Subject: UFO-shaped cat toy that drives itself

Hello,

We sell pet products online and want a floor toy for cats left alone during the day. It looks like a flying saucer, drives about by itself, glows on top and darts a feather out of its rim. We plan 100,000 a year. It is an inexpensive product, so cost matters a great deal, but one return eats the margin on several sales.

It runs indoors on hard floors, at 0.15 m/s or more, and must find its own way out of corners. The feather should appear at five or more places round the rim, so that the cat can't guess where. It should reach at least 40 mm past the body, vanish completely in between, and manage at least one stroke a second at its fastest. We'd also like the toy to pick up loose hair as it goes.

Please keep the body within 175 mm across and 105 mm high, and the mass under 500 g. A cat will lean on it with 50 N. It will fall off sofas (0.5 m) and travel by courier in a thin box. Cats will catch the feather and hang on, and that must not break the drive. Hair must not wind itself into the wheels.

Owners should change the feather by hand, without tools, and set travel and feather speed on the toy itself, without an app. We'd rather no screws showed from above or from the side.

It should play for 2 hours on a charge, with travel and feather both on, and recharge within two hours from any 5 V USB Type-C cable. The battery needs UN 38.3 papers, or our couriers won't take it.

How it works inside, what it is made of and who makes it are up to you.

Regards,
Product manager

---

**1. Loads to design for**

- With a mass near 0.4 kg, the toy weighs 4 N. A cat pressing on the middle brings that to 54 N, all of it on the driven wheels in the worst case.
- Rolling and wiping drag at a tenth of the weight is 0.4 N. On a 12 mm wheel radius that is 5 mN m.
- The feather needs little force, about 0.3 N with friction. What sizes its drive is a cat that holds on.

**2. One motor drives and steers**

Two driven wheels with a motor each would steer well. They need a second motor and gear train, bump sensing and room in a belly that also holds the battery and keys. I choose a bump-and-go unit: two wheels on one axle, in a round carrier that swivels freely about an upright shaft. While the toy runs free, the shaft turns the wheels. When it is blocked, the shaft walks the carrier round until the wheels find a way out.

- The mitre gears are 1:1, so the tyres' push swivels the carrier with an arm of 12 mm. One tyre alone resists with an arm of 7.7 mm at most. The margin is 12/7.7 = 1.6.
- A 9,000 rpm motor through 36/9 × 120/10 = 48:1 gives 187 rpm, or 0.24 m/s unloaded. It is rated at 18 mN m on the shaft, against the 5 needed.
- At stall the shaft gives 60 mN m, which is 60/4.05 = 15 N at the mitre teeth's mean radius. On a 2.4 mm face that is about 33 MPa at the root. Damp nylon, the weaker of the pair, yields at about 45 MPa, so it bears a single stall without a slip clutch. Repeated stalls and a cat's shoves are to be tested; if teeth fail, a clutch must go in.
- The large centre wheel is acetal, because damp would swell nylon and close its mesh.
- Four 10 mm steel balls in posts steady the body. They can rise about 0.9 mm, so the tyres keep the weight and the grip.
- A skirt round the carrier leaves a gap of about 0.8 mm against hair.

**3. One feather serves six ports**

Six feathers with six drives are out on cost, and one fixed port fails the brief. One feather on a turret can face any of six ports, 60° apart. The ports are 29 × 13 mm. A sheath 27 mm wide keeps the plumes gathered, and the tunnels' inner mouths flare to lead them in.

**4. A crank sets the reach**

A rack would need end stops, and a motor that reverses twice a stroke. A 30 mm crank in a slotted yoke gives 60 mm of travel with fixed ends. Drawn in, the tip lies 66 mm from the centre, 12 mm inside the 78 mm rim. Out, it reaches 126 mm, which is 48 mm past the rim. A 25 mm crank from the same hidden position would give 66 + 50 − 78 = 38 mm, too little.

The gearmotor turns at 100 rpm. It needs 0.3 N × 30 mm = 9 mN m and is rated at 25. Its clutch slips at 60 mN m, so a held feather pulls with 60/30 = 2 N in mid-stroke.

**5. The same gearmotor changes ports**

A third motor would do this more simply, but reverse is unused.

- In reverse, a pawl drops into a notch in the crank's rim and carries the turret half a step past the next port.
- Going forward again, the crank drags the turret back onto a pawl on the frame, which stops it at the port.
- Only there can the first pawl's dog enter a ring on the upper deck. The crank's rim then holds it in while the feather is out.

Neither speed nor overrun matters for finding the port. The ring's notches are about 1.5 mm wider than the dog, which leaves ±0.9° of play at 49.5 mm radius. Six vanes on the crank pass an optical switch, so the controller knows where the feather is and when it is held. Both motors stand on the frame, so no wire crosses a joint.

**6. The body splits through the ports**

The seam runs through the ports' middle, 39 mm above the floor. Shells and decks each carry half of every port and leave the mould without slides. Two ABS decks form a drum round the turret, 19 mm high inside.

The gearmotor stands on the drum's roof and reaches 81 mm, so it sits up inside the dome. The main board is notched round it.

A 0.25 mm line at the seam keeps the shells apart. A load on the upper shell therefore goes through three bosses into the drum's roof, or through the dome's flange onto six ribs. From there it passes down through the lower deck to the gearbox tray and the carrier. The carrier's thrust face sees 54 N on about 24 mm², or 2.3 MPa.

**7. Power and controls**

- A protected 700 mAh lithium polymer cell, 6.3 mm thick, sits on foam tape under the lower deck. The motors alone would empty one of 500 mAh in 2 hours.
- The key board in the belly holds three keys (power, travel, feather), the USB socket and the charger.
- Seven leads rise from it between two ports to the main board under the dome, which carries three colour lamps. All leads to the boards end in plugs.
- The controller cuts the travel motor after 0.5 s above 0.4 A, and the feather motor when the vanes stop passing. Between strokes it rests the turret half a step past a port, where the drum's wall hides the feather.

**8. Making, at 100,000 a year**

- Injection moulding:
  - ABS for shells, decks, tray, turret, retainer, wheels, ball seats, ring carrier, feather stem and motor strap.
  - Violet-tinted PC for the dome, milky PS for the diffuser.
  - Acetal for carrier, slider, crank, frame pawl and most gears; nylon for the cluster gear, the centre pinion and the crank pawl.
  - TPE for the tyres.
  - These parts need draft and even walls; the outer skins also need gates where no scar shows.
- Cold-formed steel wire, knurled where parts press on: axle, centre shaft and cluster pin.
- Pressed silicone: keypad. Die-cut: felt ring and foam tape. Coiled: two pawl springs. Etched and reflowed: two circuit boards.
- Bought: both motors, cell, optical switch, key switches, connectors, balls, feather tuft, one washer and 27 thread-forming screws, all 2.2 mm in two lengths.

**9. Assembly and service**

1. Press the axle crown and the wheels, with their tyres, onto the axle.
2. Set the cluster gear and the travel motor in the tray. Put the centre shaft, with its pinion, through carrier and tray, and press the centre wheel on while the carrier is open.
3. Lay the axle in and screw the carrier's cover on. Screw the gearbox under the lower deck.
4. Build the turret with slider, feather, retainer, pawl and crank, and set it on the deck.
5. Screw the upper deck on. Add the frame pawl, switch, gearmotor and main board.
6. Set diffuser, dome and upper shell on. Drive their three screws from below, through holes in the lower deck.
7. Fit cell and key board, and plug them in.
8. Drop the balls into the lower shell and weld their seats in. Lay the keypad in and screw the shell on.
9. Clip on the floating ring that carries the felt.

Four screws in the belly open the toy for a new cell. The balls can't be replaced, because their seats are welded; in return, a blow on a ball stays in the shell.

**10. Check against the brief**

| Target | Verdict |
|---|---|
| 175 × 105 mm | Met: 156 × 92 mm |
| Under 500 g | Met by estimate: about 0.4 kg, to be weighed |
| 0.15 m/s | Met: 0.24 m/s unloaded, about 0.22 at 5 of 60 mN m, and 0.17 with the cell down to 3 V |
| Leaves corners | To be tested; arms of 12 against 7.7 mm |
| Five places, 40 mm reach | Met: six, 48 mm |
| Feather vanishes in between | Partly missed: the tip is 12 mm inside the rim, but shows to a cat that looks straight into its port. Between strokes the controller rests the turret half a step past a port, behind the drum's wall; to be tested with the motor's overrun |
| One stroke a second | 1.7 unloaded, or 600/(360 + 90 + 30) = 1.25 with that rest, which leaves 0.2 s a stroke for load and two reversals; to be tested with the feather. Each port skipped to keep the cat guessing takes 0.1 s of that, and a cell down to 3 V takes all of it (0.8 × 3.7/3 = 0.99 s a stroke), so holding the rate to the end of a charge needs a faster gearmotor |
| Held feather | To be tested; clutch and cut-out |
| 50 N | To be tested, also off centre |
| Falls, courier | To be tested |
| Hair in wheels, hair pick-up | To be tested |
| Feather by hand | Missed: a hand can pull it out of its detent, at about 17 N, but so can a cat; it needs a lock |
| Keys on the toy, no screws showing from above or the side | Met; keys and outer screws are in the belly |
| 2 hours' play | To be tested; 700 mAh / 2 h = 0.35 A, of which both motors take 0.25 A without a pause |
| Recharge in two hours | To be tested; 700/440 mA = 1.6 h, which leaves 0.4 h for the taper. For any cable, the socket's two CC pins each need 5.1 kΩ to ground, not in the model yet |
| UN 38.3 | Papers to come from the cell's supplier |
| Low cost | Not costed |

Weak spots, all still open (the model doesn't have the feather's lock yet):

- **Run time.** The motors draw 0.13 + 0.12 = 0.25 A. The cell can give 0.35 A for 2 hours, so 0.10 A is left for lamps, controller and the feather motor's reversals, and less as the cell ages. Before release, the whole toy's current must be measured in play. If it needs a still larger cell, the charging current and the charger's heat must grow too, as 0.44 A brings back no more than 880 mAh in two hours, even without the taper.
- **The feather's hold.** It is a detent, estimated at 17 N to pull out. A determined cat can take the feather away, and choke on it. Before release, the stem needs a lock that opens by hand but never by a pull; lock, glue and drive must then bear a hanging cat in a pull test, as nothing lets go any more. Still to be worked out are how fingers open it with 13 mm of stem outside the rim, what keeps a cat's twisting from opening it, and how slider and crank pin carry the pull.
- **Force at the stroke's ends.** The crank's leverage rises there, so the clutch no longer limits the pull to 2 N. Within 10° of the end only 0.5 mm of travel is left, but the pull there starts at 60/(30 × sin 10°) = 11.5 N and grows. Crank pin and yoke must be worked out for it, and strengthened if they fall short.
- **Tipping.** The line between two balls is 38 mm from the centre, so a paw on the rim tips the toy with about 4 × 38/(78 − 38) = 4 N. Stops under the rim must limit the tilt, unless the buyer, still to be asked, lets it tip and drop back.
- **Charger heat.** It loses up to (5 − 3) V × 0.44 A = 0.9 W, which the key board must spread. How warm board and cell get in the closed belly is to be worked out and measured; if too warm, a switching charger must replace this one.

design.py (build123d, millimetres) builds the pieces and their assembly, and ends with product, the parts list, where each made piece names the folder of its shop programs. Its other words: bodies: what moves as one, the first standing still; joins: how the copies of a body hold; joints: a tree, each at 0 in the pose drawn; after: joints that move first; loops: pins that close a linkage; couples: gears, screws, belts and cables; followers: pushed along until they touch; rolls: how it runs on the floor; springs: their two ends; cables: drawn only; order: each copy with the way it comes from, and how far; show: about six seconds of the product at work; slack: loose by nature, but captive; along: threaded on before the wire is fixed; carries: the load of its use; yearly: how many are made in a year; spec: the ratings, loads, sizes and flows of such a product; drives: what moves each axis; tools: tool points with their payload. Part 1 of 2:

FILE: design.py
"""UFO cat toy: a saucer that wanders on a bump-and-go drive and flicks a feather out of six ports."""
import functools
import math

from build123d import *


# ---- Outside. Each outline is a conic between two points; its weight says how full it is.
RIM_R, SEAM_Z, TOP_Z = 78, 39, 92
SHOULDER_Z, CROWN_Z, UPPER_WEIGHT = 63, 64.5, 1.15
BELLY_Z, BELLY_R, LOWER_WEIGHT = 12, 42, 0.75
DOME_R, DOME_CORNER_R, DOME_WEIGHT = 45.3, 44.5, 0.85
PORTS, PORT_W, PORT_H, PORT_BLEND = 6, 29, 13, 0.5
POSTS, POST_R, POST_ANGLE = 4, 54, 15
POST_D, POST_Z, POST_TAPER, POST_BLEND = 17.6, 5, 7, 2.5
COLLAR_D, COLLAR_Z, BALL_D = 12, 2.8, 10
STEM_D, STEM_L, TUFT_L, TUFT_W, TUFT_H = 8, 18, 35, 27, 11.2  # the tuft as its sheath gathers it
FEATHER_OUT = 78  # degrees of crank from the drawn-in position

# ---- Moulding and fastening
WALL, DECK, RIB, DRAFT, LEAD = 2.2, 2, 1.5, 0.75, 0.3
PLAY, GAP = 0.2, 0.3  # in a running bore, and between pieces that pass each other
SCREW_D, SCREW_SHORT, SCREW_LONG, HEAD_D, HEAD_H = 2.2, 6.5, 9.5, 4.2, 1.8
PILOT_D, CLEAR_D, BOSS_D = 1.8, 2.4, 4.8
PRESS = 0.02  # before a shaft's knurl bites
LIP_T, LIP_H, REVEAL = 1, 2, 0.25
GATE_FLAT = 0.3  # off the rims of the decks and the diffuser, so that their gates stand clear of shell and dome

# ---- Dome, diffuser and belly
DOME_WALL, DIFFUSER_WALL, FLANGE_R, FLANGE_Z, FLANGE_T = 1.8, 1.2, 48, 60.3, 1.5
SKIRT_R, BELLY_SCREW_R, BELLY_SCREW_Z = 18.1, 38.5, 20
SEAT_D, SEAT_Z, BALL_PLAY, WELD_R, WELD_H = 13.2, 6.8, 0.9, 5.9, 0.4
RING_R, FELT_R, FELT_Z, FELT_T, RING_FLOAT = 30, 21.5, 0.1, 2, 1.3
CLIPS, CLIP_R, CLIP_W, CLIP_T, BARB = 3, 26.4, 5, 1.2, 0.6

# ---- The drum: two decks that close round the feather
DRUM_R, ROOF_Z, TRACK_R, PIVOT_D = 66.5, 51.5, 20, 10
FUNNEL_R, FUNNEL_ANGLE = 72, 23  # the flare of each tunnel's inner mouth: where it runs out, and its slope
SHELF_SCREW_R, DECK_SCREWS = 72.3, (90, 210, 330)
SHELL_SCREW_R, SHELL_SCREW_ANGLE, DRIVER_D = 61, 30, 5.5
DOWEL_D, DOWEL_OFFSET, DOWEL_SLOT = 2, -9, 0.6
HARNESS_ANGLE, TRAVEL_LEAD_ANGLE, WIRE_WAY_W = 340, 100, 9.6
GATE_FLAT_R = RIM_R - WALL - GAP - GATE_FLAT
FLOOR_Z = SEAM_Z - PORT_H / 2
UNDER_Z, ROOF_TOP = FLOOR_Z - DECK, ROOF_Z + DECK

# ---- Travel drive. The mitre gears are 1:1, so a blocked toy's tyres swivel the carrier with the wheel's radius as their arm;
# one tyre alone resists with no more than WHEEL_Y, which must stay well under that radius.
MODULE, PRESSURE_ANGLE, SHIFT, BACKLASH, MESH_ROOM = 0.5, 20, 0.3, 0.1, 0.1
PINION_TEETH, CROWN_TEETH, CLUSTER_TEETH, WHEEL_TEETH = 9, 36, 10, 120
PINION_L, CROWN_FACE, CROWN_DISC = 3.4, (8.6, 10), 1.5
MITRE_MODULE, MITRE_TEETH, MITRE_FACE, MITRE_BACK, MITRE_BACKLASH = 0.7, 14, 2.4, 5.8, 0.16
GEARBOX_ANGLE, MOTOR_ANGLE, MOTOR_Z, MOTOR_FRONT = 43, 78, 24.5, 12.8
CAN_D, CAN_H, CAN_L, CAN_SHAFT_D, CAN_NOSE_D, CAN_TAGS = 15.5, 12, 18.6, 1.5, 5, 7  # 030-size motor
PAN_R, PAN_Z, EAR_R, EAR_ANGLES, WELL_EAR = 31.2, 26.1, 36.5, (47, 163, 287), (22, -12.5)
SHAFT_D, SHAFT_Z, SHAFT_GRIP, SHAFT_CAP, AXLE_D, PIN_L, PIN_Z = 2, 15, 2.9, 0.9, 3, 16, 16
WHEEL_D, WHEEL_W, WHEEL_Y, WHEEL_RIM_D, TYRE_KEYS = 24, 4, 7.7, 19.5, 6
CARRIER_R, CARRIER_Z, CARRIER_SCREW_X, CHEEK_Y = 17.5, 2.7, 10.5, 10.1
JOURNAL_D, JOURNAL_L, JOURNAL_PLAY, BEARING_D, HUB_D = 4.8, 10, 0.15, 8, 5
AXLE_Z, AXLE_L = WHEEL_D / 2, 2 * (CHEEK_Y + RIB + GAP)
CARRIER_TOP = AXLE_Z + MITRE_BACK + 0.05 + RIB
JOURNAL_TOP = CARRIER_TOP + JOURNAL_L
HUB_Z = JOURNAL_TOP + JOURNAL_PLAY
HUB_TOP, SHAFT_L = HUB_Z + SHAFT_GRIP + SHAFT_CAP, HUB_Z + SHAFT_GRIP - SHAFT_Z
CLUSTER_X = MODULE * (WHEEL_TEETH + CLUSTER_TEETH) / 2 + MESH_ROOM
CROWN_TIP, CROWN_ROOT = MODULE * (PINION_TEETH / 2 + SHIFT - 0.8), MODULE * (PINION_TEETH / 2 + SHIFT + 1.25)
CROWN_RATIO, SPUR_RATIO = CROWN_TEETH / PINION_TEETH, WHEEL_TEETH / CLUSTER_TEETH
WELL_Z, PAN_TOP = MOTOR_Z - CAN_H / 2, PAN_Z + 1
WHEEL_ROOM = 0.7  # over and under the centre wheel's rim
GATE_ROOM_D = 2.5  # a hole in the deck, over the gate on the centre wheel's hub

# ---- Feather drive
CRANK_R, CRANK_Z, CRANK_PIN_D, CRANK_PIN_ANGLE, CRANK_HUB_D = 30, 43.4, 5, 20, 7.5
CUP_R, CUP_PLAY, CAM_R, CAM_T, NOTCH_ARC, NOTCH_RAMP, NOTCH_LEAD = 35, 0.5, 38, 2.4, 6, 12, 2
TURRET_R, TURRET_T, GUIDE_H, GUIDE_L, RAIL_Y = 49, 1.8, 2.1, 74, 36.6
TURRET_SCREW_Y, PILLAR_X, PILLAR_Y = 44, 41.5, 19
SHEATH_X, SHEATH_R, SHEATH_W, SHEATH_FLOOR = 37, 65.8, 27, 1
KEEL_W, TAIL_X, SOCKET_X, NOSE_X, YOKE_W, YOKE_L, YOKE_TOP = 13, -15, 35, 43, 10, 75, 41.5
PLUG_D, NECK_D, BEAD_D, CATCH_X, CATCH_ANGLE, QUILL_D, QUILL_L = 5, 3.5, 4.7, 32.4, 40, 5, 14
LATCH_X, LATCH_T = 22, 1.4  # root and thickness of the two arms that hold the feather's bead
RETAINER_Z, RETAINER_T, RATCHET_R, TOOTH_H, SEAT_ARC = 45.7, 2, 54, 2, 4
PAWL_ANGLE, PAWL_R, PAWL_TRAIL, PAWL_TAIL, PAWL_NOSE_R, PAWL_T, PAWL_PIN_D = 180, 46, 24, 10, 0.6, 3, 3
LOCK_R, LOCK_T, DOG_W, DOG_REACH, DOG_ANGLE, DOG_PLAY = 49.5, 2, 3, 2.2, 1, 1.5
DETENT_ANGLE, DETENT_ARM, DETENT_SPRING, DETENT_SHAFT_D, DETENT_HUB_D, FINGER_D = 200, 21, 8, 4, 7, 3.4
SPRING_D, SPRING_WIRE, SPRING_COILS, SPRING_L, SPRING_FREE = 3, 0.25, 7, 6, 8.4
VANE_R, VANE_T, SWITCH_ANGLE = 25, 1.4, 270
SWITCH_L, SWITCH_W, SWITCH_T, SWITCH_EARS, SWITCH_HOLE_D = 24.5, 6.2, 3.1, 19, 3.2  # H21A1 slotted optical switch
FORK_L, FORK_H, FORK_GAP, SWITCH_PINS = 11.9, 7.7, 3.1, (7.6, 2.5)
GEARMOTOR_ANGLE, CASE_L, CASE_W, CASE_H, TOWER_L, TOWER_H, CLIP_SPAN = 150, 36.5, 20, 13.7, 11.5, 27.4, 23.6
OUTPUT_D, OUTPUT_FLAT, OUTPUT_L = 3, 1, 9.7  # 3 mm D-shaft
STRAP_X, STRAP_W, STRAP_SCREW_Y, STRAP_EAR_Z = 5, 8, 15.5, 60
TURRET_Z = FLOOR_Z + GAP
TURRET_TOP = TURRET_Z + TURRET_T
CRANK_TOP, RETAINER_TOP = CRANK_Z + DECK, RETAINER_Z + RETAINER_T
PAWL_Z, DETENT_Z = RETAINER_TOP + 0.05, ROOF_TOP + PLAY
CRANK_ANGLE, CRANK_HOME = 180 + FEATHER_OUT, 180 - CRANK_PIN_ANGLE
SLIDER_X = CRANK_R * math.cos(math.radians(CRANK_ANGLE))
FINGER_R = RATCHET_R + FINGER_D / 2
DETENT_X = FINGER_R + 1

# ---- Electrics
BOARD_T, MAIN_R, MAIN_Z, MAIN_SCREW_R, MAIN_SCREW_ANGLE = 1.6, 35, 69.8, 30, 35
LAMP_R, LAMP_ANGLES = 25, (60, 180, 300)
SOCKET_R, SWITCH_LEAD_ANGLE, FEATHER_SOCKET_X = 27, 220, -3
KEYS_ANGLE, KEYS_R, KEYS_L, KEYS_W, KEYS_Z = 330, 45, 26, 52, 19.7
KEY_X, KEY_PITCH, KEY_D, KEY_SWITCH_H, KEY_GAP = -7, 11, 7, 4.3, 0.25
KEYS_SCREWS, USB_AT, HARNESS_AT, CELL_SOCKET_AT = ((-8, 21.5), (-8, -21.5)), (5, -7), (7.5, 10), (3, -20.5)
KEYS_BACK_AT, KEYS_REST_AT = (10.5, -7), (10.5, -13)  # take the push and the pull of the charging plug
USB_W, USB_T, USB_H = 8.94, 3.26, 7.5  # USB Type-C receptacle
PH_PITCH, PH_H, PH_BACK, PH_MOUTH, PH_PLUG = 2, 5.5, -3.2, 4.4, 6.4  # JST PH side-entry socket and plug
CELL_ANGLE, CELL_R, CELL_SIZE, WIRE_D = 240, 49.5, (30.5, 42, 6.3), 1  # 603040 pouch with its protection board folded on
TAPE_L, TAPE_W, TAPE_T, TAPE_CORNER = 24, 29, 1, 2

BASE = (Align.CENTER, Align.CENTER, Align.MIN)


def polar(r, angle, z=0):
    return Vector(r * math.cos(math.radians(angle)), r * math.sin(math.radians(angle)), z)


def turn(angle):
    return Rot(0, 0, angle)


# ---- Where the groups stand
GEARBOX = turn(GEARBOX_ANGLE)
WELL = Pos(CLUSTER_X, 0) * turn(MOTOR_ANGLE)  # in the gearbox: x runs from the cluster's pin along the motor
GEARMOTOR = turn(GEARMOTOR_ANGLE)
KEYS = turn(KEYS_ANGLE) * Pos(KEYS_R, 0)
CELL = turn(CELL_ANGLE) * Pos(CELL_R, 0)
DETENT = turn(DETENT_ANGLE) * Pos(DETENT_X, DETENT_ARM)  # the frame pawl's pivot
DETENT_LIFT = math.degrees(TOOTH_H / DETENT_ARM)
DETENT_SPRING_AT = DETENT * Pos(-DETENT_SPRING, -RIB)
KEEPER = DETENT * turn(135) * Pos((DETENT_HUB_D + BOSS_D) / 2 + GAP, 0)  # the screw whose washer keeps the frame pawl down
SWITCH = turn(SWITCH_ANGLE) * Pos(VANE_R, 0)
SWITCH_SCREW = SWITCH * Pos(-SWITCH_EARS / 2, 0)
PAWL = turn(PAWL_ANGLE)  # on the turret: x runs from its axis through the crank pawl's nose
PAWL_PIVOT = polar(PAWL_R, -PAWL_TRAIL)
PAWL_SPRING = turn(-PAWL_TRAIL - PAWL_TAIL) * Pos(CAM_R + 1.8 + SPRING_L, 0) * turn(-90)
DOG_ARM = polar(LOCK_R, DOG_ANGLE) - PAWL_PIVOT
DOG = Pos(polar(LOCK_R, DOG_ANGLE)) * turn(-math.degrees(math.atan2(DOG_ARM.X, DOG_ARM.Y)))  # x is the way that the pawl's dog goes out
SHELL_SCREWS = [turn(SHELL_SCREW_ANGLE + 120 * k) * Pos(SHELL_SCREW_R, 0) for k in range(3)]
POST_PLACES = [turn(POST_ANGLE + 360 / POSTS * k) * Pos(POST_R, 0) for k in range(POSTS)]
BELLY_SCREWS = [turn(POST_ANGLE + 360 / POSTS * k) * Pos(BELLY_SCREW_R, 0) for k in range(POSTS)]
TRAY_SCREWS = [*(turn(a) * Pos(EAR_R, 0) for a in EAR_ANGLES), WELL * Pos(*WELL_EAR) * turn(-90)]
MAIN_SCREWS = [turn(MAIN_SCREW_ANGLE + 120 * k) * Pos(MAIN_SCREW_R, 0) for k in range(3)]
STRAP_SCREWS = [Pos(STRAP_X, side * STRAP_SCREW_Y) for side in (1, -1)]
KEY_PLACES = [Pos(KEY_X, k * KEY_PITCH) for k in (-1, 0, 1)]
PILLARS = [Pos(x, y) for x in (PILLAR_X, -PILLAR_X) for y in (PILLAR_Y, -PILLAR_Y)]
DOWELS = [turn(a + DOWEL_OFFSET) * Pos(SHELF_SCREW_R, 0) for a in DECK_SCREWS]


def shelf_places(angles):
    return [turn(a) * Pos(SHELF_SCREW_R, 0) for a in angles]


def main_socket(angle):
    """A socket at the main board's rim, its mouth outward, in the board's own frame."""
    return turn(angle - GEARMOTOR_ANGLE) * Pos(SOCKET_R, 0)


# ---- Features that the mouldings share
def slant(height):
    return abs(height) * math.tan(math.radians(DRAFT))


def turned(*points):
    """A solid of revolution about z through (r, z) points; a third number rounds that corner."""
    with BuildPart() as solid:
        with BuildSketch(Plane.XZ) as section:
            Polygon(*(p[:2] for p in points), align=None)
            for r, z, radius in (p for p in points if len(p) == 3):
                fillet(section.vertices().sort_by_distance((r, z, 0))[0], radius)
        revolve(axis=Axis.Z)
    return solid.part


def boss(d, root, tip, lead=0):
    """A drafted boss or pin, d across at its tip, which may have a lead-in."""
    way = math.copysign(1, tip - root)
    end = [(d / 2, tip - way * lead), (d / 2 - lead, tip)] if lead else [(d / 2, tip)]
    return turned((0, root), (d / 2 + slant(tip - root), root), *end, (0, tip))


def bore(d, mouth, end, drafted=False):
    """A cored hole, d across at its end, with a lead-in at its mouth."""
    way, r = math.copysign(1, end - mouth), d / 2 + slant(end - mouth) * drafted
    return turned((0, mouth), (r + LEAD, mouth), (r, mouth + way * LEAD), (d / 2, end), (0, end))


def pilot(mouth, end):
    """The cored hole for a thread-forming screw, drafted a little."""
    way, r = math.copysign(1, end - mouth), PILOT_D / 2
    return turned((0, mouth), (r + LEAD, mouth), (r, mouth + way * LEAD), (r - 0.75 * slant(end - mouth), end), (0, end))


def ring(inner, outer, root, tip):
    """A drafted round wall, between two radii at its root."""
    lean = slant(tip - root)
    return turned((inner, root), (outer, root), (outer - lean, tip), (inner + lean, tip))


def block(length, width, root, tip, corner=0):
    """A drafted rib, pad or pocket, length by width at its root."""
    with BuildPart() as solid:
        with BuildSketch(Plane.XY.offset(root)):
            RectangleRounded(length, width, corner) if corner else Rectangle(length, width)
        extrude(amount=abs(tip - root), dir=(0, 0, math.copysign(1, tip - root)), taper=DRAFT)
    return solid.part


def spring_pocket(root, ramp=0):
    """A three-sided seat for the far end of a spring that starts at the origin and runs along -y; a ramp above it squeezes the spring on its way down."""
    width, top = SPRING_D + 0.4 + 2 * 1.2, root + PAWL_T
    with BuildPart() as seat:
        with BuildSketch(Plane.XY.offset(root)):
            with Locations((0, -SPRING_L + 0.8)):
                Rectangle(width, 4)
            with Locations((0, -SPRING_L / 2)):
                Rectangle(SPRING_D + 0.4, SPRING_L, mode=Mode.SUBTRACT)
        extrude(amount=PAWL_T)
        if ramp:
            back = -SPRING_L - ramp - 0.6
            with BuildSketch(Plane.YZ):
                Polygon((-SPRING_L, root), (-SPRING_L, top), (-SPRING_L - ramp, top + PAWL_T), (back + slant(2 * PAWL_T), top + PAWL_T), (back, root), align=None)
            wedge = extrude(amount=width, both=True, mode=Mode.PRIVATE)
            add(wedge & block(SPRING_D - 0.2, 4 * SPRING_L, root, top + PAWL_T))
    return seat.part


@functools.cache
def lower_body(inset=0):
    """All that lies inside the lower shell's skin, or inside a wall so far within it."""
    rim, belly = (RIM_R - inset, SEAM_Z), (BELLY_R, BELLY_Z + inset)
    with BuildPart() as body:
        with BuildSketch(Plane.XZ):
            with BuildLine():
                Bezier(rim, (rim[0], belly[1]), belly, weights=[1, LOWER_WEIGHT, 1])
                Polyline(belly, (0, belly[1]), (0, SEAM_Z), rim)
            make_face()
        revolve(axis=Axis.Z)
    return body.part


@functools.cache
def upper_body(inset=0):
    rim, crown = (RIM_R - inset, SEAM_Z), (DOME_R - 1, CROWN_Z - inset)
    with BuildPart() as body:
        with BuildSketch(Plane.XZ):
            with BuildLine():
                Bezier(rim, (rim[0], SHOULDER_Z - inset), crown, weights=[1, UPPER_WEIGHT, 1])
                Polyline(crown, (0, crown[1]), (0, SEAM_Z), rim)
            make_face()
        revolve(axis=Axis.Z)
    return body.part


@functools.cache
def dome_body(inset=0):
    foot, top = (DOME_R - inset, FLANGE_Z), (0, TOP_Z - inset)
    with BuildPart() as body:
        with BuildSketch(Plane.XZ):
            with BuildLine():
                Bezier(foot, (DOME_CORNER_R - inset, top[1]), top, weights=[1, DOME_WEIGHT, 1])
                Polyline(top, (0, FLANGE_Z), foot)
            make_face()
        revolve(axis=Axis.Z)
    return body.part


@functools.cache
def port_ways(wall=0, reach=RIM_R + 2):
    """The six ways of the feather through drum and shell, or tunnels with a wall round them."""
    with BuildPart() as ways:
        for k in range(PORTS):
            with BuildSketch(Plane.YZ.rotated((0, 0, 360 / PORTS * k)).offset(DRUM_R - 6)):
                with Locations((0, SEAM_Z)):
                    SlotOverall(PORT_W + 2 * wall, PORT_H + 2 * wall)
            extrude(amount=reach - DRUM_R + 6)
    return ways.part


@functools.cache
def funnels(wall=0):
    """The tunnels' inner mouths, which flare to the sides and upward and lead the plumes in; the floor runs on flat."""
    start = DRUM_R - 4.5
    flare = wall + (FUNNEL_R - start) * math.tan(math.radians(FUNNEL_ANGLE))
    with BuildPart() as mouth:
        with BuildSketch(Plane.YZ.offset(start)):
            with Locations((0, SEAM_Z)):
                SlotOverall(PORT_W + 2 * flare, PORT_H + 2 * flare)
        extrude(amount=FUNNEL_R - start, taper=FUNNEL_ANGLE)
        split(bisect_by=Plane.XY.offset(FLOOR_Z - wall))
    with BuildPart() as mouths:
        with PolarLocations(0, PORTS):
            add(mouth.part)
    return mouths.part


def port_edges(shell, skin):
    """The edges where the ports break through a shell's skin."""
    on_rim = lambda edge: all(skin.distance_to(edge @ t) < 0.01 and abs((edge @ t).Z - SEAM_Z) < PORT_H / 2 + 0.01 for t in (0, 0.5, 1))
    return [edge for edge in shell.edges() if abs((edge @ 0.5).Z - SEAM_Z) > 2 * REVEAL and on_rim(edge)]


def lip(inner, outer, height, short):
    """The lip at the seam, or its rebate, which stops short of each port."""
    with BuildPart() as rim:
        add(ring(inner, outer, SEAM_Z, SEAM_Z + height))
        with PolarLocations(RIM_R, PORTS), Locations((0, 0, SEAM_Z)):
            Box(20, PORT_W + 2 * short, 2 * height + 2, mode=Mode.SUBTRACT)
    return rim.part


# ---- Shells
def make_upper_shell():
    seat_z = FLANGE_Z + FLANGE_T
    with BuildPart() as bosses:  # thin and clear of the rim, for the screws that draw the shell down on the drum's roof
        with Locations(*SHELL_SCREWS):
            add(boss(BOSS_D - 0.4, CROWN_Z, ROOF_TOP))
        add(upper_body(WALL / 2), mode=Mode.INTERSECT)
    with BuildPart() as shell:
        add(upper_body())
        add(upper_body(WALL), mode=Mode.SUBTRACT)
        # seat and centring ring for the dome's flange
        add(turned((DOME_R, seat_z), (FLANGE_R + PLAY, seat_z), (FLANGE_R + PLAY + LEAD, FLANGE_Z + PLAY), (FLANGE_R + 1.8, FLANGE_Z + PLAY), (FLANGE_R + 2, seat_z + 1), (DOME_R, seat_z + 1)))
        add(turned((0, FLANGE_Z), (DOME_R + PLAY, FLANGE_Z), (DOME_R + PLAY - 0.1, CROWN_Z + 0.3), (0, CROWN_Z + 0.3)), mode=Mode.SUBTRACT)
        add(bosses.part)
        # rebate for the lower shell's lip, and the fine line of the seam
        add(lip(RIM_R - WALL - 0.5, RIM_R - WALL + LIP_T + 0.15, LIP_H, 1.5), mode=Mode.SUBTRACT)
        split(bisect_by=Plane.XY.offset(SEAM_Z + REVEAL))
        add(port_ways(), mode=Mode.SUBTRACT)
        fillet(port_edges(shell, upper_body().faces().filter_by(GeomType.REVOLUTION)[0]), PORT_BLEND)
        with Locations(*SHELL_SCREWS):
            add(pilot(ROOF_TOP, ROOF_TOP + 7), mode=Mode.SUBTRACT)
    return shell.part


def post_room(top):
    """The hollow of a post, with the mouth that keeps its ball in."""
    r, taper = SEAT_D / 2 + PLAY, math.tan(math.radians(POST_TAPER))
    mouth = BALL_D / 2 - 0.3
    return turned((0, COLLAR_Z), (mouth, COLLAR_Z), (BALL_D / 2 + GAP, POST_Z), (BALL_D / 2 + GAP + 0.05, SEAT_Z), (r, SEAT_Z), (r + taper * (top - SEAT_Z), top), (0, top))


def weld_ridge():
    """The energy director under a ball seat, whose edge meets the flat ledge in the post."""
    return turned((WELD_R - WELD_H, SEAT_Z), (WELD_R, SEAT_Z - WELD_H), (WELD_R + WELD_H, SEAT_Z))


def clip_places():
    return [turn(360 / CLIPS * k) * Pos(CLIP_R, 0) for k in range(CLIPS)]


def make_lower_shell():
    inside_z, post_top = BELLY_Z + WALL, 24
    post_top_r = POST_D / 2 + (post_top - POST_Z) * math.tan(math.radians(POST_TAPER))
    with BuildPart() as shell:
        add(lower_body())
        with Locations(*POST_PLACES):
            add(turned((0, COLLAR_Z), (COLLAR_D / 2 - 0.3, COLLAR_Z), (COLLAR_D / 2, POST_Z), (POST_D / 2, POST_Z, 2), (post_top_r, post_top), (0, post_top)))
        fillet([e for e in shell.edges().filter_by(GeomType.BSPLINE) if BELLY_Z - 1 < e.center().Z < post_top and e.bounding_box().max.Z < post_top], POST_BLEND)
        add(lower_body(WALL), mode=Mode.SUBTRACT)
        add(lip(RIM_R - WALL, RIM_R - WALL + LIP_T, LIP_H - 0.1, 1.8))
        add(port_ways(), mode=Mode.SUBTRACT)
        fillet(port_edges(shell, lower_body().faces().filter_by(GeomType.REVOLUTION)[0]), PORT_BLEND)
        with Locations(*POST_PLACES):
            add(post_room(post_top), mode=Mode.SUBTRACT)
        # skirt round the swivel, which keeps hair out of the gears
        add(boss(2 * (SKIRT_R + RIB), inside_z, PAN_Z - RIB - GAP))
        add(bore(2 * SKIRT_R, BELLY_Z, PAN_Z, drafted=True), mode=Mode.SUBTRACT)
        # sunk screws, each with a seat for its boss on the lower deck
        with Locations(*BELLY_SCREWS):
            add(boss(HEAD_D + 4, inside_z - 1, BELLY_SCREW_Z + DECK + 1))
            add(bore(HEAD_D + 0.8, BELLY_Z, BELLY_SCREW_Z, drafted=True), mode=Mode.SUBTRACT)
            add(bore(BOSS_D + PLAY, BELLY_SCREW_Z + DECK + 1, BELLY_SCREW_Z + DECK), mode=Mode.SUBTRACT)
            Cylinder(CLEAR_D / 2, SEAM_Z, align=BASE, mode=Mode.SUBTRACT)
        with Locations(KEYS * Pos(*KEYS_REST_AT)):
            add(boss(2, inside_z + 0.3, KEYS_Z - PLAY))
        # openings for the keys, the charging plug and the ring carrier's clips
        with BuildSketch(Plane.XY.offset(BELLY_Z - 1)):
            with Locations(*(KEYS * place for place in KEY_PLACES)):
                Circle(KEY_D / 2 + GAP)
            with Locations(KEYS * Pos(*USB_AT)):
                SlotOverall(USB_W + 0.8, USB_T + 0.8, rotation=90)
            with Locations(*(place * Pos(0.1, 0) for place in clip_places())):
                Rectangle(CLIP_T + BARB + 0.7, CLIP_W + 0.6, align=(Align.MAX, Align.CENTER))
        extrude(amount=WALL + 3, mode=Mode.SUBTRACT)
    return shell.part


def make_dome():
    with BuildPart() as dome:
        add(dome_body())
        with Locations((0, 0, FLANGE_Z)):
            Cylinder(FLANGE_R, FLANGE_T, align=BASE)
        add(dome_body(DOME_WALL), mode=Mode.SUBTRACT)
    return dome.part


def make_diffuser():
    with BuildPart() as diffuser:
        add(dome_body(DOME_WALL + PLAY))
        add(dome_body(DOME_WALL + PLAY + DIFFUSER_WALL), mode=Mode.SUBTRACT)
        foot = Pos(diffuser.part.bounding_box().max.X - GATE_FLAT, 0, FLANGE_Z)
        split(bisect_by=Plane(foot * Rot(0, 90 - DRAFT, 0)), keep=Keep.BOTTOM)
    return diffuser.part


def make_ball_seat():
    """A domed cup, welded into its post so that a blow on the ball stays in the shell. The ball can rise a little in it, so that the tyres carry the weight."""
    r, roof = SEAT_D / 2, BALL_D + BALL_PLAY
    with BuildPart() as seat:
        add(turned((0, SEAT_Z), (r, SEAT_Z), (r - 0.1, roof - 1), (r - 3, roof + DECK), (0, roof + DECK)))
        with Locations((0, 0, roof - BALL_D / 2 - GAP)):
            Sphere(BALL_D / 2 + GAP, mode=Mode.SUBTRACT)
        add(weld_ridge())
    return seat.part


CLIP_CATCH = BELLY_Z + WALL + 0.05


def make_ring_carrier():
    """A flange for the cleaning ring, on a sleeve round the swivel; it floats on three barbed arms, so that the felt lies on the floor."""
    root = FELT_Z + FELT_T + RIB
    with BuildPart() as clip:
        with BuildSketch(Plane.XZ):
            Polygon((-CLIP_T - 0.4, root), (-0.15, root), (0, CLIP_CATCH), (BARB, CLIP_CATCH), (BARB, CLIP_CATCH + 0.4), (-0.3, CLIP_CATCH + 2.4), (0.1 - CLIP_T, CLIP_CATCH + 2.4), align=None)
        extrude(amount=CLIP_W, both=True)
        add(block(CLIP_W, CLIP_W, root, CLIP_CATCH + 3), mode=Mode.INTERSECT)
    with BuildPart() as carrier:
        add(ring(SKIRT_R + PLAY, RING_R, FELT_Z + FELT_T, root))
        add(ring(SKIRT_R + PLAY + 0.05, SKIRT_R + PLAY + RIB + 0.1, root, BELLY_Z - RING_FLOAT))
        with Locations(*clip_places()):
            add(clip.part)
            with Locations((0.85, 0, root)):
                Box(2, CLIP_W + 1, 2 * RIB, mode=Mode.SUBTRACT)  # window under the barb
    return carrier.part


def make_cleaning_ring():
    with BuildPart() as felt:
        with BuildSketch():
            Circle(RING_R)
            Circle(FELT_R, mode=Mode.SUBTRACT)
        extrude(amount=FELT_T)
    return felt.part


# ---- The drum
def drum_room(way, grow=0):
    """The room inside the lower (-1) or upper (1) half of the drum."""
    far, r = (ROOF_Z if way > 0 else FLOOR_Z) + way * grow, DRUM_R + grow
    return turned((0, SEAM_Z), (r, SEAM_Z), (r - slant(far - SEAM_Z), far, 2.5 + grow) if way > 0 else (r - slant(far - SEAM_Z), far), (0, far))


def wire_ways():
    return [turn(a) * Pos(DRUM_R + DECK + 0.1, 0) for a in (HARNESS_ANGLE, TRAVEL_LEAD_ANGLE)]


def drum_half(way):
    """Half the drum with its half tunnels, and shelves between them that reach out to the shell."""
    with BuildPart() as half:
        add(drum_room(way, DECK))
        with Locations((0, 0, SEAM_Z + way * DECK / 2)):
            Cylinder(RIM_R, DECK)
        add(port_ways(DECK))
        add(funnels(DECK))
        add((upper_body if way > 0 else lower_body)(WALL + GAP), mode=Mode.INTERSECT)
        add(drum_room(way), mode=Mode.SUBTRACT)
        add(port_ways(), mode=Mode.SUBTRACT)
        add(funnels(), mode=Mode.SUBTRACT)
        with Locations(*wire_ways()), Locations((0, 0, SEAM_Z)):
            Box(12, WIRE_WAY_W, 2 * DECK + 1, align=(Align.MIN, Align.CENTER, Align.CENTER), mode=Mode.SUBTRACT)
        with Locations((0, -GATE_FLAT_R, SEAM_Z)):
            Box(20, WALL, 2 * DECK + 1, align=(Align.CENTER, Align.MAX, Align.CENTER), mode=Mode.SUBTRACT)
    return half.part


def well(grow, root, tip):
    """The gearbox's well round the cluster gear and the travel motor, in the gearbox's frame."""
    end = MOTOR_FRONT + CAN_L + PLAY + grow
    with BuildPart() as solid:
        with Locations(WELL):
            add(boss(2 * (CROWN_FACE[1] + 0.5 + grow), root, tip))
            with Locations((end / 2 + 1, 0)):
                add(block(end - 2, CAN_D + 0.4 + 2 * grow, root, tip, corner=0.5 + grow))
    return solid.part


def dowel_slot():
    """A radial slot with a lead-in. Three of them centre and clock the upper deck, however the two decks shrink."""
    with BuildPart() as slot:
        for grow, depth, taper in ((0, DECK, 0), (LEAD, LEAD, 45)):
            with BuildSketch(Plane.XY.offset(SEAM_Z)):
                SlotCenterToCenter(DOWEL_SLOT, DOWEL_D + 0.15 + 2 * grow)
            extrude(amount=-depth, taper=taper)
    return slot.part


def make_lower_deck():
    """The feather's floor; underneath it is the gearbox's lid and carries cell, key board and lower shell."""
    with BuildPart() as case:
        add(boss(2 * (PAN_R + RIB), UNDER_Z, PAN_Z))
        add(well(RIB, UNDER_Z, PAN_Z))
        with Locations(*TRAY_SCREWS):
            add(boss(BOSS_D, UNDER_Z, PAN_Z))
            with Locations((-BOSS_D / 2, 0)):
                add(block(BOSS_D, BOSS_D - 0.2, UNDER_Z, PAN_Z))
        add(boss(2 * PAN_R, PAN_Z, UNDER_Z), mode=Mode.SUBTRACT)
        add(well(0, PAN_Z, UNDER_Z), mode=Mode.SUBTRACT)
    with BuildPart() as deck:
        add(drum_half(-1))
        # the turret's track and pivot
        add(ring(TRACK_R - 1, TRACK_R + 1, FLOOR_Z, TURRET_Z))
        add(boss(PIVOT_D, FLOOR_Z, TURRET_TOP - PLAY, lead=LEAD))
        # room for the centre wheel's dish, and the bearing for its hub
        add(boss(BEARING_D + 2 * RIB + 1.6, UNDER_Z, HUB_Z + RIB + GAP), mode=Mode.SUBTRACT)
        add(bore(HUB_D + JOURNAL_PLAY, HUB_Z + RIB + GAP, HUB_TOP + PLAY), mode=Mode.SUBTRACT)
        add(boss(GATE_ROOM_D, TURRET_TOP, HUB_TOP), mode=Mode.SUBTRACT)
        with Locations(GEARBOX):
            add(case.part)
            with Locations(WELL):  # the cluster's pin ends in a through hole, whatever its length
                add(boss(2 * SHAFT_D + 0.4, UNDER_Z, CLUSTER_TOP + 0.1))
                add(bore(SHAFT_D + 0.1, CLUSTER_TOP + 0.1, FLOOR_Z), mode=Mode.SUBTRACT)
            with Locations(*TRAY_SCREWS):
                add(pilot(PAN_Z, FLOOR_Z), mode=Mode.SUBTRACT)
        # bosses for the lower shell and the key board, the cell's pocket, and the driver's way to the upper shell's screws
        for places, tip in ((BELLY_SCREWS, BELLY_SCREW_Z + DECK), ([KEYS * Pos(*at) for at in KEYS_SCREWS], KEYS_Z + BOARD_T)):
            with Locations(*places):
                add(boss(BOSS_D, UNDER_Z, tip))
                add(pilot(tip, UNDER_Z + 0.5), mode=Mode.SUBTRACT)
        with Locations(KEYS * Pos(*KEYS_BACK_AT)):
            add(boss(3, UNDER_Z, KEYS_Z + BOARD_T))
        with Locations(CELL):
            with GridLocations(CELL_SIZE[0] - 12, CELL_SIZE[1] + 1 + RIB, 2, 2):
                add(block(5, RIB, UNDER_Z, UNDER_Z - 3))
            with Locations((CELL_SIZE[0] / 2 + 0.5 + RIB / 2, 0)):
                add(block(RIB, 10, UNDER_Z, UNDER_Z - 3))
        with Locations(*SHELL_SCREWS):
            add(bore(DRIVER_D, UNDER_Z, FLOOR_Z), mode=Mode.SUBTRACT)
        with Locations(*shelf_places(DECK_SCREWS)), Locations((0, 0, SEAM_Z)):
            Cylinder((CLEAR_D + PLAY) / 2, 3 * DECK, mode=Mode.SUBTRACT)
        with Locations(*DOWELS):
            add(dowel_slot(), mode=Mode.SUBTRACT)
    return deck.part


def case_outline(grow=0):
    """The feather gearmotor's case from above, its shaft at the origin."""
    with BuildSketch() as outline:
        Circle(CASE_W / 2 + grow)
        Rectangle(CASE_L - CASE_W / 2 + grow, CASE_W + 2 * grow, align=(Align.MIN, Align.CENTER))
    return outline.sketch


KEEPER_TOP = DETENT_Z + PAWL_T + PLAY


def finger_window():
    """The slot in the upper deck through which the frame pawl reaches the ratchet."""
    with BuildSketch() as window:
        with Locations(turn(DETENT_ANGLE) * Pos(FINGER_R + TOOTH_H / 2, 0.2)):
            SlotCenterToCenter(TOOTH_H + 2, FINGER_D + 2.2)
    return window.sketch


def make_upper_deck():
    """The drum's roof, which carries the lock ring, the feather gearmotor, the frame pawl, the position switch, the main board and the dome."""
    with BuildPart() as lock_ring:  # keeps the turret down, and has a notch for the crank pawl's dog at each port
        add(ring(LOCK_R, LOCK_R + LOCK_T, ROOF_Z, RETAINER_TOP + GAP))
        with PolarLocations(0, PORTS), Locations(PAWL * DOG):
            add(block(4 * LOCK_T, DOG_W + DOG_PLAY + 0.05, RETAINER_TOP + GAP, ROOF_Z), mode=Mode.SUBTRACT)
    with BuildPart() as deck:
        add(drum_half(1))
        with Locations(*shelf_places(DECK_SCREWS)):
            add(boss(BOSS_D, SEAM_Z + DECK, SEAM_Z + 6.5))
            with Locations((-BOSS_D / 2, 0)):
                add(block(BOSS_D, BOSS_D - 1, SEAM_Z + DECK, SEAM_Z + 6.5))
            add(pilot(SEAM_Z, SEAM_Z + 6.5), mode=Mode.SUBTRACT)
        with Locations(*SHELL_SCREWS), Locations((0, 0, ROOF_Z)):
            Cylinder(CLEAR_D / 2, 3 * DECK, mode=Mode.SUBTRACT)
        with Locations(*DOWELS):
            add(boss(DOWEL_D, SEAM_Z, SEAM_Z - DECK, lead=LEAD))
        add(lock_ring.part)
        with PolarLocations(FLANGE_R - 3.5, PORTS):
            add(block(8, RIB, ROOF_TOP, FLANGE_Z))  # under dome and diffuser
        # the gearmotor's seat, and bosses for its strap and the main board
        with BuildSketch(Plane.XY.offset(ROOF_TOP)):
            with Locations(GEARMOTOR):
                add(case_outline(0.15 + RIB))
                add(case_outline(0.15), mode=Mode.SUBTRACT)
        extrude(amount=3)
        with BuildSketch(Plane.XY.offset(ROOF_TOP + 3)):
            with Locations(GEARMOTOR):
                add(case_outline(0.75))
        extrude(amount=-0.7, taper=45, mode=Mode.SUBTRACT)
        add(bore(CRANK_HUB_D + 0.6, ROOF_Z, ROOF_TOP), mode=Mode.SUBTRACT)
        with Locations(GEARMOTOR):
            with Locations(*STRAP_SCREWS):
                add(boss(BOSS_D, ROOF_TOP, STRAP_EAR_Z))
                add(pilot(STRAP_EAR_Z, ROOF_TOP - 0.5), mode=Mode.SUBTRACT)
            with Locations(*MAIN_SCREWS):
                add(boss(BOSS_D, ROOF_TOP, MAIN_Z))
                add(pilot(MAIN_Z, MAIN_Z - 7), mode=Mode.SUBTRACT)
                add(boss(2.2, ROOF_Z, MAIN_Z - 8.5), mode=Mode.SUBTRACT)
        # the frame pawl's bearing, which reaches down beside the ratchet, its keeper, window and spring seat
        with Locations(DETENT):
            add(boss(DETENT_HUB_D, ROOF_TOP, DETENT_Z - 0.05))
            add(boss(DETENT_HUB_D, ROOF_Z, ROOF_Z - PAWL_T))
            add(bore(DETENT_SHAFT_D + PLAY, DETENT_Z - 0.05, ROOF_Z - PAWL_T, drafted=True), mode=Mode.SUBTRACT)
        with Locations(KEEPER):
            add(boss(BOSS_D, ROOF_TOP, KEEPER_TOP))
            add(pilot(KEEPER_TOP, ROOF_Z), mode=Mode.SUBTRACT)
        with Locations(DETENT_SPRING_AT):
            add(spring_pocket(ROOF_TOP, SPRING_FREE - SPRING_L))
        with BuildSketch(Plane.XY.offset(ROOF_Z)):
            add(finger_window())
            with Locations(SWITCH):
                Rectangle(FORK_L + 0.6, SWITCH_W + 0.4)
        extrude(amount=DECK, mode=Mode.SUBTRACT)
        # the position switch hangs through its window, on a peg and a screw
        with Locations(SWITCH * Pos(SWITCH_EARS / 2, 0)):
            add(boss(SWITCH_HOLE_D - GAP, ROOF_TOP, ROOF_TOP + SWITCH_T - GAP, lead=LEAD))
        with Locations(SWITCH_SCREW):
            add(boss(BOSS_D, ROOF_Z, ROOF_Z - 5))
            add(pilot(ROOF_TOP, ROOF_Z - 5), mode=Mode.SUBTRACT)
    return deck.part


# ---- Travel drive
def half_tooth(teeth, shift, r):
    """Half the angle, in radians, that an involute tooth takes up at radius r."""
    involute = lambda a: math.tan(a) - a
    pressure = math.radians(PRESSURE_ANGLE)
    base = MODULE * teeth / 2 * math.cos(pressure)
    return (math.pi / 2 + 2 * shift * math.tan(pressure)) / teeth + involute(pressure) - involute(math.acos(min(base / r, 1)))


def gear_outline(teeth, shift, backlash=0, phase=0, addendum=0.9):
    """Involute teeth, the first at the phase angle."""
    pitch_r = MODULE * teeth / 2
    root, tip = pitch_r + MODULE * (shift - 1.25), pitch_r + MODULE * (shift + addendum)
    start = max(root, pitch_r * math.cos(math.radians(PRESSURE_ANGLE)))
    flank = lambda r, side: polar(r, side * math.degrees(half_tooth(teeth, shift, r) - backlash / 2 / pitch_r))
    with BuildSketch() as tooth:
        with BuildLine():
            for side in (1, -1):
                ThreePointArc(flank(start, side), flank((start + tip) / 2, side), flank(tip, side))
            Line(flank(tip, 1), flank(tip, -1))
            Polyline(flank(start, 1), flank(root - 0.2, 1) if start > root else flank(start, 1) * 0.99, flank(root - 0.2, -1) if start > root else flank(start, -1) * 0.99, flank(start, -1))
        make_face()
    with BuildSketch() as gear:
        Circle(root + 0.01)
        with PolarLocations(0, teeth, phase):
            add(tooth.sketch)
    return gear.sketch


def crown():
    """A crown wheel for the motor's pinion, whose axis lies along x at z = 0; a gap faces it."""
    with BuildPart() as gap:
        for r in (CROWN_FACE[0] - 0.1, CROWN_FACE[1] + 0.1):
            rolling = max(r / CROWN_RATIO, MODULE * PINION_TEETH / 2 * 0.97)
            lean = math.tan(math.acos(MODULE * PINION_TEETH / 2 * math.cos(math.radians(PRESSURE_ANGLE)) / rolling))
            half = lambda depth: max(rolling * half_tooth(PINION_TEETH, SHIFT, rolling) + BACKLASH / 2 + (rolling - depth) * lean, 0.15)
            with BuildSketch(Plane.YZ.offset(r)):
                Polygon((-half(CROWN_ROOT), -CROWN_ROOT), (half(CROWN_ROOT), -CROWN_ROOT), (half(CROWN_TIP), -CROWN_TIP), (-half(CROWN_TIP), -CROWN_TIP), align=None)
        loft(ruled=True)
    back = -CROWN_ROOT - CROWN_DISC
    with BuildPart() as wheel:
        add(turned((0, back), (CROWN_FACE[1], back), (CROWN_FACE[1], -CROWN_TIP - 0.02), (CROWN_FACE[0], -CROWN_TIP - 0.02), (CROWN_FACE[0], -CROWN_ROOT - 0.1), (0, -CROWN_ROOT - 0.1)))
        with PolarLocations(0, CROWN_TEETH):
            add(gap.part, mode=Mode.SUBTRACT)
    return wheel.part


def mitre_gear(nose_r, nose_z, phase):
    """A straight bevel gear about z, the apex of its 45 degree pitch cone at the origin, with a gap at the phase angle and a hub toward the apex."""
    r, lean = MITRE_MODULE * MITRE_TEETH / 2, math.sqrt(0.5)
    cone, addendum, dedendum = r / lean, MITRE_MODULE, -1.25 * MITRE_MODULE
    toe = 1 - MITRE_FACE / cone
    heel = lambda height: (r + height * lean, r - height * lean)
    base = cone * (math.cos(math.radians(PRESSURE_ANGLE)) - 1)

    def flank(height, side):
        """A point of the involute on the back cone, as seen from the apex in the plane z = 1."""
        tooth = half_tooth(MITRE_TEETH / lean, 0, (cone + height) * MODULE / MITRE_MODULE) - MITRE_BACKLASH / 4 / cone
        return polar(heel(height)[0] / heel(height)[1], side * (180 / MITRE_TEETH - math.degrees(tooth / lean)))

    with BuildPart() as gap:
        for z in (r * toe / 2, 2 * r):
            with BuildSketch(Plane.XY.offset(z)):
                with BuildLine():
                    for side in (1, -1):
                        ThreePointArc(*(flank(height, side) * z for height in (base, 0.3 * addendum, 1.3 * addendum)))
                    Line(flank(1.3 * addendum, 1) * z, flank(1.3 * addendum, -1) * z)
                    foot = [Vector(heel(dedendum)[0] / heel(dedendum)[1], 0.7 * flank(base, side).Y) * z for side in (1, -1)]
                    Polyline(flank(base, 1) * z, *foot, flank(base, -1) * z)
                make_face()
        loft(ruled=True)
    (tip_r, tip_z), (root_r, root_z) = heel(addendum), heel(dedendum - 0.1)
    with BuildPart() as gear:
        add(turned((0, nose_z), (nose_r, nose_z), (nose_r + 0.05, root_z * toe), (root_r * toe, root_z * toe), (tip_r * toe, tip_z * toe), (tip_r, tip_z), (tip_r + 0.02, MITRE_BACK), (0, MITRE_BACK)))
        with PolarLocations(0, MITRE_TEETH, phase):
            add(gap.part, mode=Mode.SUBTRACT)
    return gear.part


def make_motor_pinion():
    with BuildPart() as gear:
        extrude(gear_outline(PINION_TEETH, SHIFT), PINION_L)
        add(bore(CAN_SHAFT_D - PRESS, PINION_L, 0), mode=Mode.SUBTRACT)
    return gear.part


def make_centre_pinion():
    """The upper mitre gear; the centre shaft stops on the floor of its bore."""
    floor = SHAFT_Z - AXLE_Z
    with BuildPart() as gear:
        add(mitre_gear(2.1, floor - SHAFT_CAP, -90))
        add(bore(SHAFT_D - PRESS, MITRE_BACK, floor), mode=Mode.SUBTRACT)
    return gear.part


def make_axle_crown():
    """The lower mitre gear; its back lies against a wheel's hub, level with the axle's shoulder."""
    nose = 2.6
    with BuildPart() as gear:
        add(mitre_gear(2.45, nose, 90 + 180 / MITRE_TEETH))
        add(bore(AXLE_D - PRESS, nose, MITRE_BACK), mode=Mode.SUBTRACT)
    return gear.part


CLUSTER_Z, CLUSTER_TOP = MOTOR_Z - CROWN_ROOT - CROWN_DISC, UNDER_Z - WHEEL_ROOM + 0.1


def make_cluster_gear():
    """Crown wheel and pinion in one, free on its pin."""
    teeth_z = PAN_Z + PLAY
    with BuildPart() as gear:
        with Locations((0, 0, MOTOR_Z)):
            add(crown())
        add(boss(MODULE * (CLUSTER_TEETH + 2) + 0.3, CLUSTER_Z + 1, teeth_z))
        with BuildSketch(Plane.XY.offset(teeth_z)):
            add(gear_outline(CLUSTER_TEETH, SHIFT, phase=180 + 180 / CLUSTER_TEETH - MOTOR_ANGLE))
        extrude(amount=CLUSTER_TOP - teeth_z)
        add(bore(SHAFT_D + 0.1, CLUSTER_Z, CLUSTER_TOP), mode=Mode.SUBTRACT)
    return gear.part


def make_centre_wheel():
    """Of acetal, which damp doesn't swell, and dished over the swivel's bearing. Its hub turns in the deck, and the centre shaft stops on the floor of its bore."""
    low, high, dish_d = PAN_TOP + WHEEL_ROOM, UNDER_Z - WHEEL_ROOM, BEARING_D + 0.8
    with BuildPart() as gear:
        with BuildSketch(Plane.XY.offset(low)):
            add(gear_outline(WHEEL_TEETH, -SHIFT, BACKLASH, addendum=1))
        extrude(amount=high - low)
        add(boss(dish_d + 2 * RIB, high, HUB_Z + RIB, lead=0.5))
        add(boss(HUB_D - 0.05, HUB_Z + RIB, HUB_TOP, lead=LEAD))
        add(boss(dish_d, low, HUB_Z), mode=Mode.SUBTRACT)
        add(bore(SHAFT_D - PRESS, HUB_Z, HUB_Z + SHAFT_GRIP), mode=Mode.SUBTRACT)
    return gear.part


def shaft(length):
    with BuildPart() as pin:
        Cylinder(SHAFT_D / 2, length, align=BASE)
        chamfer(pin.edges().filter_by(GeomType.CIRCLE), 0.2)
    return pin.part


def make_centre_shaft():
    return shaft(SHAFT_L)


def make_cluster_pin():
    return shaft(PIN_L)


def make_axle():
    """Thick in the middle: the wheels stop on its shoulders, and the axle crown passes over their knurls untouched."""
    with BuildPart() as axle:
        add(shaft(AXLE_L))
        with Locations((0, 0, AXLE_L / 2)):
            Cylinder(AXLE_D / 2, 2 * MITRE_BACK)
    return axle.part


def tyre_keys(inner, width):
    """The keys in a tyre's groove, or the gaps for them in the wheel's ridge."""
    with BuildPart() as keys:
        with BuildSketch(Plane.XY):
            with PolarLocations(inner, TYRE_KEYS, 180 / TYRE_KEYS):
                Rectangle(1.8, width)
            Circle(inner, mode=Mode.SUBTRACT)
        extrude(amount=0.7, both=True)
    return keys.part


def make_wheel():
    """A dished wheel with a broken ridge that keeps and drives its tyre; its hub stops on the axle's shoulder and bears on the carrier's cheek, with end play."""
    r, half, inner, outer = WHEEL_RIM_D / 2, WHEEL_W / 2, MITRE_BACK - WHEEL_Y, CHEEK_Y - WHEEL_Y - PLAY / 2
    with BuildPart() as wheel:
        add(turned((0, inner), (2.5, inner), (2.6, -0.75), (r - RIB, -0.75), (r - RIB + 0.1, -half), (r - 0.05, -half), (r, -0.7), (r + 0.6, -0.5),
                   (r + 0.6, 0.5), (r, 0.7), (r - 0.05, half), (r - RIB + 0.1, half), (r - RIB, 0.75), (2.6, 0.75), (2.5, outer), (0, outer)))
        add(tyre_keys(r, 2.2), mode=Mode.SUBTRACT)
        add(bore(SHAFT_D - PRESS, inner, outer), mode=Mode.SUBTRACT)
    return wheel.part


def make_tyre():
    r, half = WHEEL_RIM_D / 2, WHEEL_W / 2
    with BuildPart() as tyre:
        add(turned((r - 0.05, -half), (WHEEL_D / 2, -half, 1.5), (WHEEL_D / 2, half, 1.5), (r - 0.05, half), (r - 0.05, 0.7), (r + 0.6, 0.5), (r + 0.6, -0.5), (r - 0.05, -0.7)))
        add(tyre_keys(r - 0.05, 2))
    return tyre.part


def wheel_slots(z):
    """Slots that pass the wheels at a height."""
    with BuildSketch() as slots:
        with GridLocations(0, 2 * WHEEL_Y, 1, 2):
            RectangleRounded(2 * math.sqrt((WHEEL_D / 2) ** 2 - (z - AXLE_Z) ** 2) + 2, 2 * (CHEEK_Y - WHEEL_Y), 1)
    return slots.sketch

def carrier_half(far):
    """A cup from the axle's height to far, with slots for the wheels and, outside them, two cheeks that hold half the axle's bearings."""
    way = math.copysign(1, far - AXLE_Z)
    inner, lean = far - way * RIB, slant(far - AXLE_Z)
    with BuildPart() as half:
        add(turned((0, AXLE_Z), (CARRIER_R, AXLE_Z), (CARRIER_R - lean, far, 2), (0, far)))
        add(turned((0, AXLE_Z), (CARRIER_R - RIB, AXLE_Z), (CARRIER_R - RIB - lean, inner, 0.5), (0, inner)), mode=Mode.SUBTRACT)
        with GridLocations(0, 2 * CHEEK_Y + RIB, 1, 2):
            add(block(11, RIB, inner, AXLE_Z))
        with BuildSketch(Plane.XY.offset(inner)):
            add(wheel_slots(inner))
        extrude(amount=way * RIB, mode=Mode.SUBTRACT)
        with Locations((0, 0, AXLE_Z)):
            Cylinder((SHAFT_D + JOURNAL_PLAY) / 2, AXLE_L, rotation=(90, 0, 0), mode=Mode.SUBTRACT)
    return half.part


def carrier_screws():
    return [Pos(side * CARRIER_SCREW_X, 0) for side in (1, -1)]


CARRIER_SCREW_Z = AXLE_Z - 2.6


def make_carrier():
    """The swivel: its long journal turns in the gearbox tray, and its roof takes the toy's weight. The bore bears the centre shaft at the pinion and widens above, so that it never pries on it."""
    under, r = CARRIER_TOP - RIB, SHAFT_D / 2 + 0.06
    with BuildPart() as carrier:
        add(carrier_half(CARRIER_TOP))
        add(boss(JOURNAL_D, CARRIER_TOP, JOURNAL_TOP, lead=LEAD))
        add(turned((0, under), (r + LEAD, under), (r, under + LEAD), (r, under + 2.5), (r + 0.15, under + 3), (r + 0.25, JOURNAL_TOP), (0, JOURNAL_TOP)), mode=Mode.SUBTRACT)
        with Locations(*carrier_screws()):
            add(boss(BOSS_D, under, AXLE_Z - 1))
            add(pilot(AXLE_Z - 1, under - 0.5), mode=Mode.SUBTRACT)
    return carrier.part


def make_carrier_cover():
    with BuildPart() as cover:
        add(carrier_half(CARRIER_Z))
        with Locations(*carrier_screws()):
            add(boss(HEAD_D + 3.4, CARRIER_Z + RIB, AXLE_Z))
            add(bore(HEAD_D + 0.5, CARRIER_Z, CARRIER_SCREW_Z, drafted=True), mode=Mode.SUBTRACT)
            add(bore(BOSS_D + PLAY, AXLE_Z, AXLE_Z - 1), mode=Mode.SUBTRACT)
            Cylinder(CLEAR_D / 2, AXLE_Z, align=BASE, mode=Mode.SUBTRACT)
    return cover.part


def lead_notch():
    """The notch in the well's end wall for the travel motor's tags."""
    with BuildPart() as notch:
        with Locations(WELL * Pos(MOTOR_FRONT + CAN_L + 1, 0)):
            add(block(5, CAN_TAGS + 3, PAN_Z, MOTOR_Z - 1.4))
    return notch.part


def make_gearbox_tray():
    """The gearbox's lower half: a pan under the centre wheel with the swivel's bearing, and a well for cluster gear and motor."""
    under = PAN_Z - RIB
    with BuildPart() as tray:
        with BuildSketch(Plane.XY.offset(under)):
            Circle(PAN_R + RIB)
            with Locations(*TRAY_SCREWS):
                Circle(3.2)
                Rectangle(5, 6, align=(Align.MAX, Align.CENTER))
        extrude(amount=RIB)
        add(boss(2 * PAN_R - PLAY, PAN_Z, PAN_TOP, lead=LEAD))  # bears the toy's weight, and centres the tray in the deck
        add(well(RIB, PAN_Z, WELL_Z - RIB))
        add(well(0, PAN_Z, WELL_Z), mode=Mode.SUBTRACT)
        add(well(GAP, PAN_TOP, PAN_Z), mode=Mode.SUBTRACT)
        add(lead_notch(), mode=Mode.SUBTRACT)
        with Locations(WELL):
            with Locations((MOTOR_FRONT - RIB / 2 - 0.05, 0)):  # bulkhead round the motor's nose
                add(block(RIB, CAN_D + 1.5, WELL_Z, PAN_Z))
                add(block(RIB + 1, CAN_NOSE_D + 0.3, PAN_Z, MOTOR_Z - CAN_NOSE_D / 2 - 0.1), mode=Mode.SUBTRACT)
            add(boss(5, WELL_Z, CLUSTER_Z - 0.1))
            add(boss(5, WELL_Z - RIB, PIN_Z - 1))
            add(bore(SHAFT_D - PRESS, CLUSTER_Z - 0.1, PIN_Z), mode=Mode.SUBTRACT)
        add(boss(BEARING_D, under, CARRIER_TOP))
        add(boss(BEARING_D, PAN_TOP, JOURNAL_TOP - 0.1))
        add(bore(JOURNAL_D + JOURNAL_PLAY, CARRIER_TOP, JOURNAL_TOP - 0.1, drafted=True), mode=Mode.SUBTRACT)
        with Locations(*TRAY_SCREWS), Locations((0, 0, under)):
            Cylinder(CLEAR_D / 2, RIB, align=BASE, mode=Mode.SUBTRACT)
    return tray.part


# ---- Feather drive
def turret_screws():
    return [Pos(0, side * TURRET_SCREW_Y) for side in (1, -1)]


def sheath_plan():
    """The sheath from above. It reaches to the drum's wall, and keeps the plumes gathered while the feather is in."""
    with BuildSketch() as plan:
        with Locations((SHEATH_X, 0)):
            Rectangle(SHEATH_R, SHEATH_W + 2 * RIB, align=(Align.MIN, Align.CENTER))
        Circle(SHEATH_R, mode=Mode.INTERSECT)
    return plan.sketch


def make_turret():
    """A disc with the slider's groove, two rails under the yoke, the floor and walls of the sheath, and pillars for the retainer."""
    with BuildPart() as walls:
        with Locations(((SHEATH_X + SHEATH_R) / 2, 0)), GridLocations(0, SHEATH_W + RIB, 1, 2):
            add(block(SHEATH_R - SHEATH_X, RIB, TURRET_Z + SHEATH_FLOOR, RETAINER_Z))
        add(ring(SHEATH_X - 1, SHEATH_R, TURRET_Z + SHEATH_FLOOR, RETAINER_Z), mode=Mode.INTERSECT)
    with BuildPart() as turret:
        with BuildSketch(Plane.XY.offset(TURRET_Z)):
            Circle(TURRET_R)
            with Locations((SHEATH_X + 1, 0)):
                Rectangle(TURRET_R, SHEATH_W + RIB, align=(Align.MIN, Align.CENTER), mode=Mode.SUBTRACT)
        extrude(amount=TURRET_T)
        with BuildSketch(Plane.XY.offset(TURRET_Z)):
            add(sheath_plan())
        extrude(amount=SHEATH_FLOOR)
        add(walls.part)
        add(bore(PIVOT_D + GAP, TURRET_Z, TURRET_TOP), mode=Mode.SUBTRACT)
        for spacing, length in ((KEEL_W + GAP + RIB, GUIDE_L), (2 * RAIL_Y, 2 * CRANK_R + 2)):
            with GridLocations(0, spacing, 1, 2):
                add(block(length, RIB, TURRET_TOP, TURRET_TOP + GUIDE_H))
        with Locations(*PILLARS):
            add(boss(2.8, TURRET_TOP, RETAINER_Z))
        with Locations(PILLARS[0], PILLARS[-1]):
            add(boss(DOWEL_D, RETAINER_Z, RETAINER_TOP - PLAY, lead=LEAD))
        with Locations(*turret_screws()):
            add(boss(BOSS_D, TURRET_TOP, RETAINER_Z))
            add(pilot(RETAINER_Z, RETAINER_Z - 6), mode=Mode.SUBTRACT)
            add(boss(2, TURRET_Z, RETAINER_Z - 7.5), mode=Mode.SUBTRACT)
    return turret.part


def ratchet(r, face):
    """Six saw teeth on a radius, with a flat seat behind each face."""
    step = 360 / PORTS
    with BuildSketch() as teeth:
        with BuildLine():
            for a in (face + step * k for k in range(PORTS)):
                Polyline(polar(r + TOOTH_H, a), polar(r, a), polar(r, a + SEAT_ARC))
                ThreePointArc(polar(r, a + SEAT_ARC), polar(r + TOOTH_H / 2, a + (SEAT_ARC + step) / 2), polar(r + TOOTH_H, a + step))
        make_face()
    return teeth.sketch


def make_retainer():
    """A ring over the yoke, whose tongue roofs the sheath. It pilots the crank, and carries the crank pawl and a wall of six teeth for the frame pawl."""
    face = DETENT_ANGLE - math.degrees(math.asin((FINGER_D / 2 + 0.1) / FINGER_R))
    with BuildPart() as retainer:
        with BuildSketch(Plane.XY.offset(RETAINER_Z)):
            Circle(RATCHET_R + TOOTH_H + 0.5)
            add(sheath_plan())
            with Locations(*turret_screws()):
                Circle(CLEAR_D / 2, mode=Mode.SUBTRACT)
        extrude(amount=RETAINER_T)
        add(bore(2 * (CUP_R + CUP_PLAY), RETAINER_TOP, RETAINER_Z), mode=Mode.SUBTRACT)
        with BuildSketch(Plane.XY.offset(RETAINER_TOP)):
            add(ratchet(RATCHET_R, face))
            add(ratchet(RATCHET_R - RIB, face - 2), mode=Mode.SUBTRACT)
        extrude(amount=PAWL_T)
        with Locations(PAWL * Pos(PAWL_PIVOT)):
            add(boss(PAWL_PIN_D - 0.05, RETAINER_TOP, ROOF_Z - 0.5, lead=LEAD))
        with Locations(PAWL * PAWL_SPRING):
            add(spring_pocket(RETAINER_TOP))
        with GridLocations(0, 2 * RAIL_Y, 1, 2):
            add(block(2 * CRANK_R + 4, RIB, RETAINER_Z, YOKE_TOP + GAP))  # keep the yoke down
        with Locations(PILLARS[0], PILLARS[-1]):
            add(bore(DOWEL_D + 0.15, RETAINER_Z, RETAINER_TOP), mode=Mode.SUBTRACT)
    return retainer.part


YOKE_Z = TURRET_TOP + GUIDE_H + 0.1


CATCH_RUN = (BEAD_D - NECK_D) / 2 / math.tan(math.radians(CATCH_ANGLE))  # the length of the bead's back
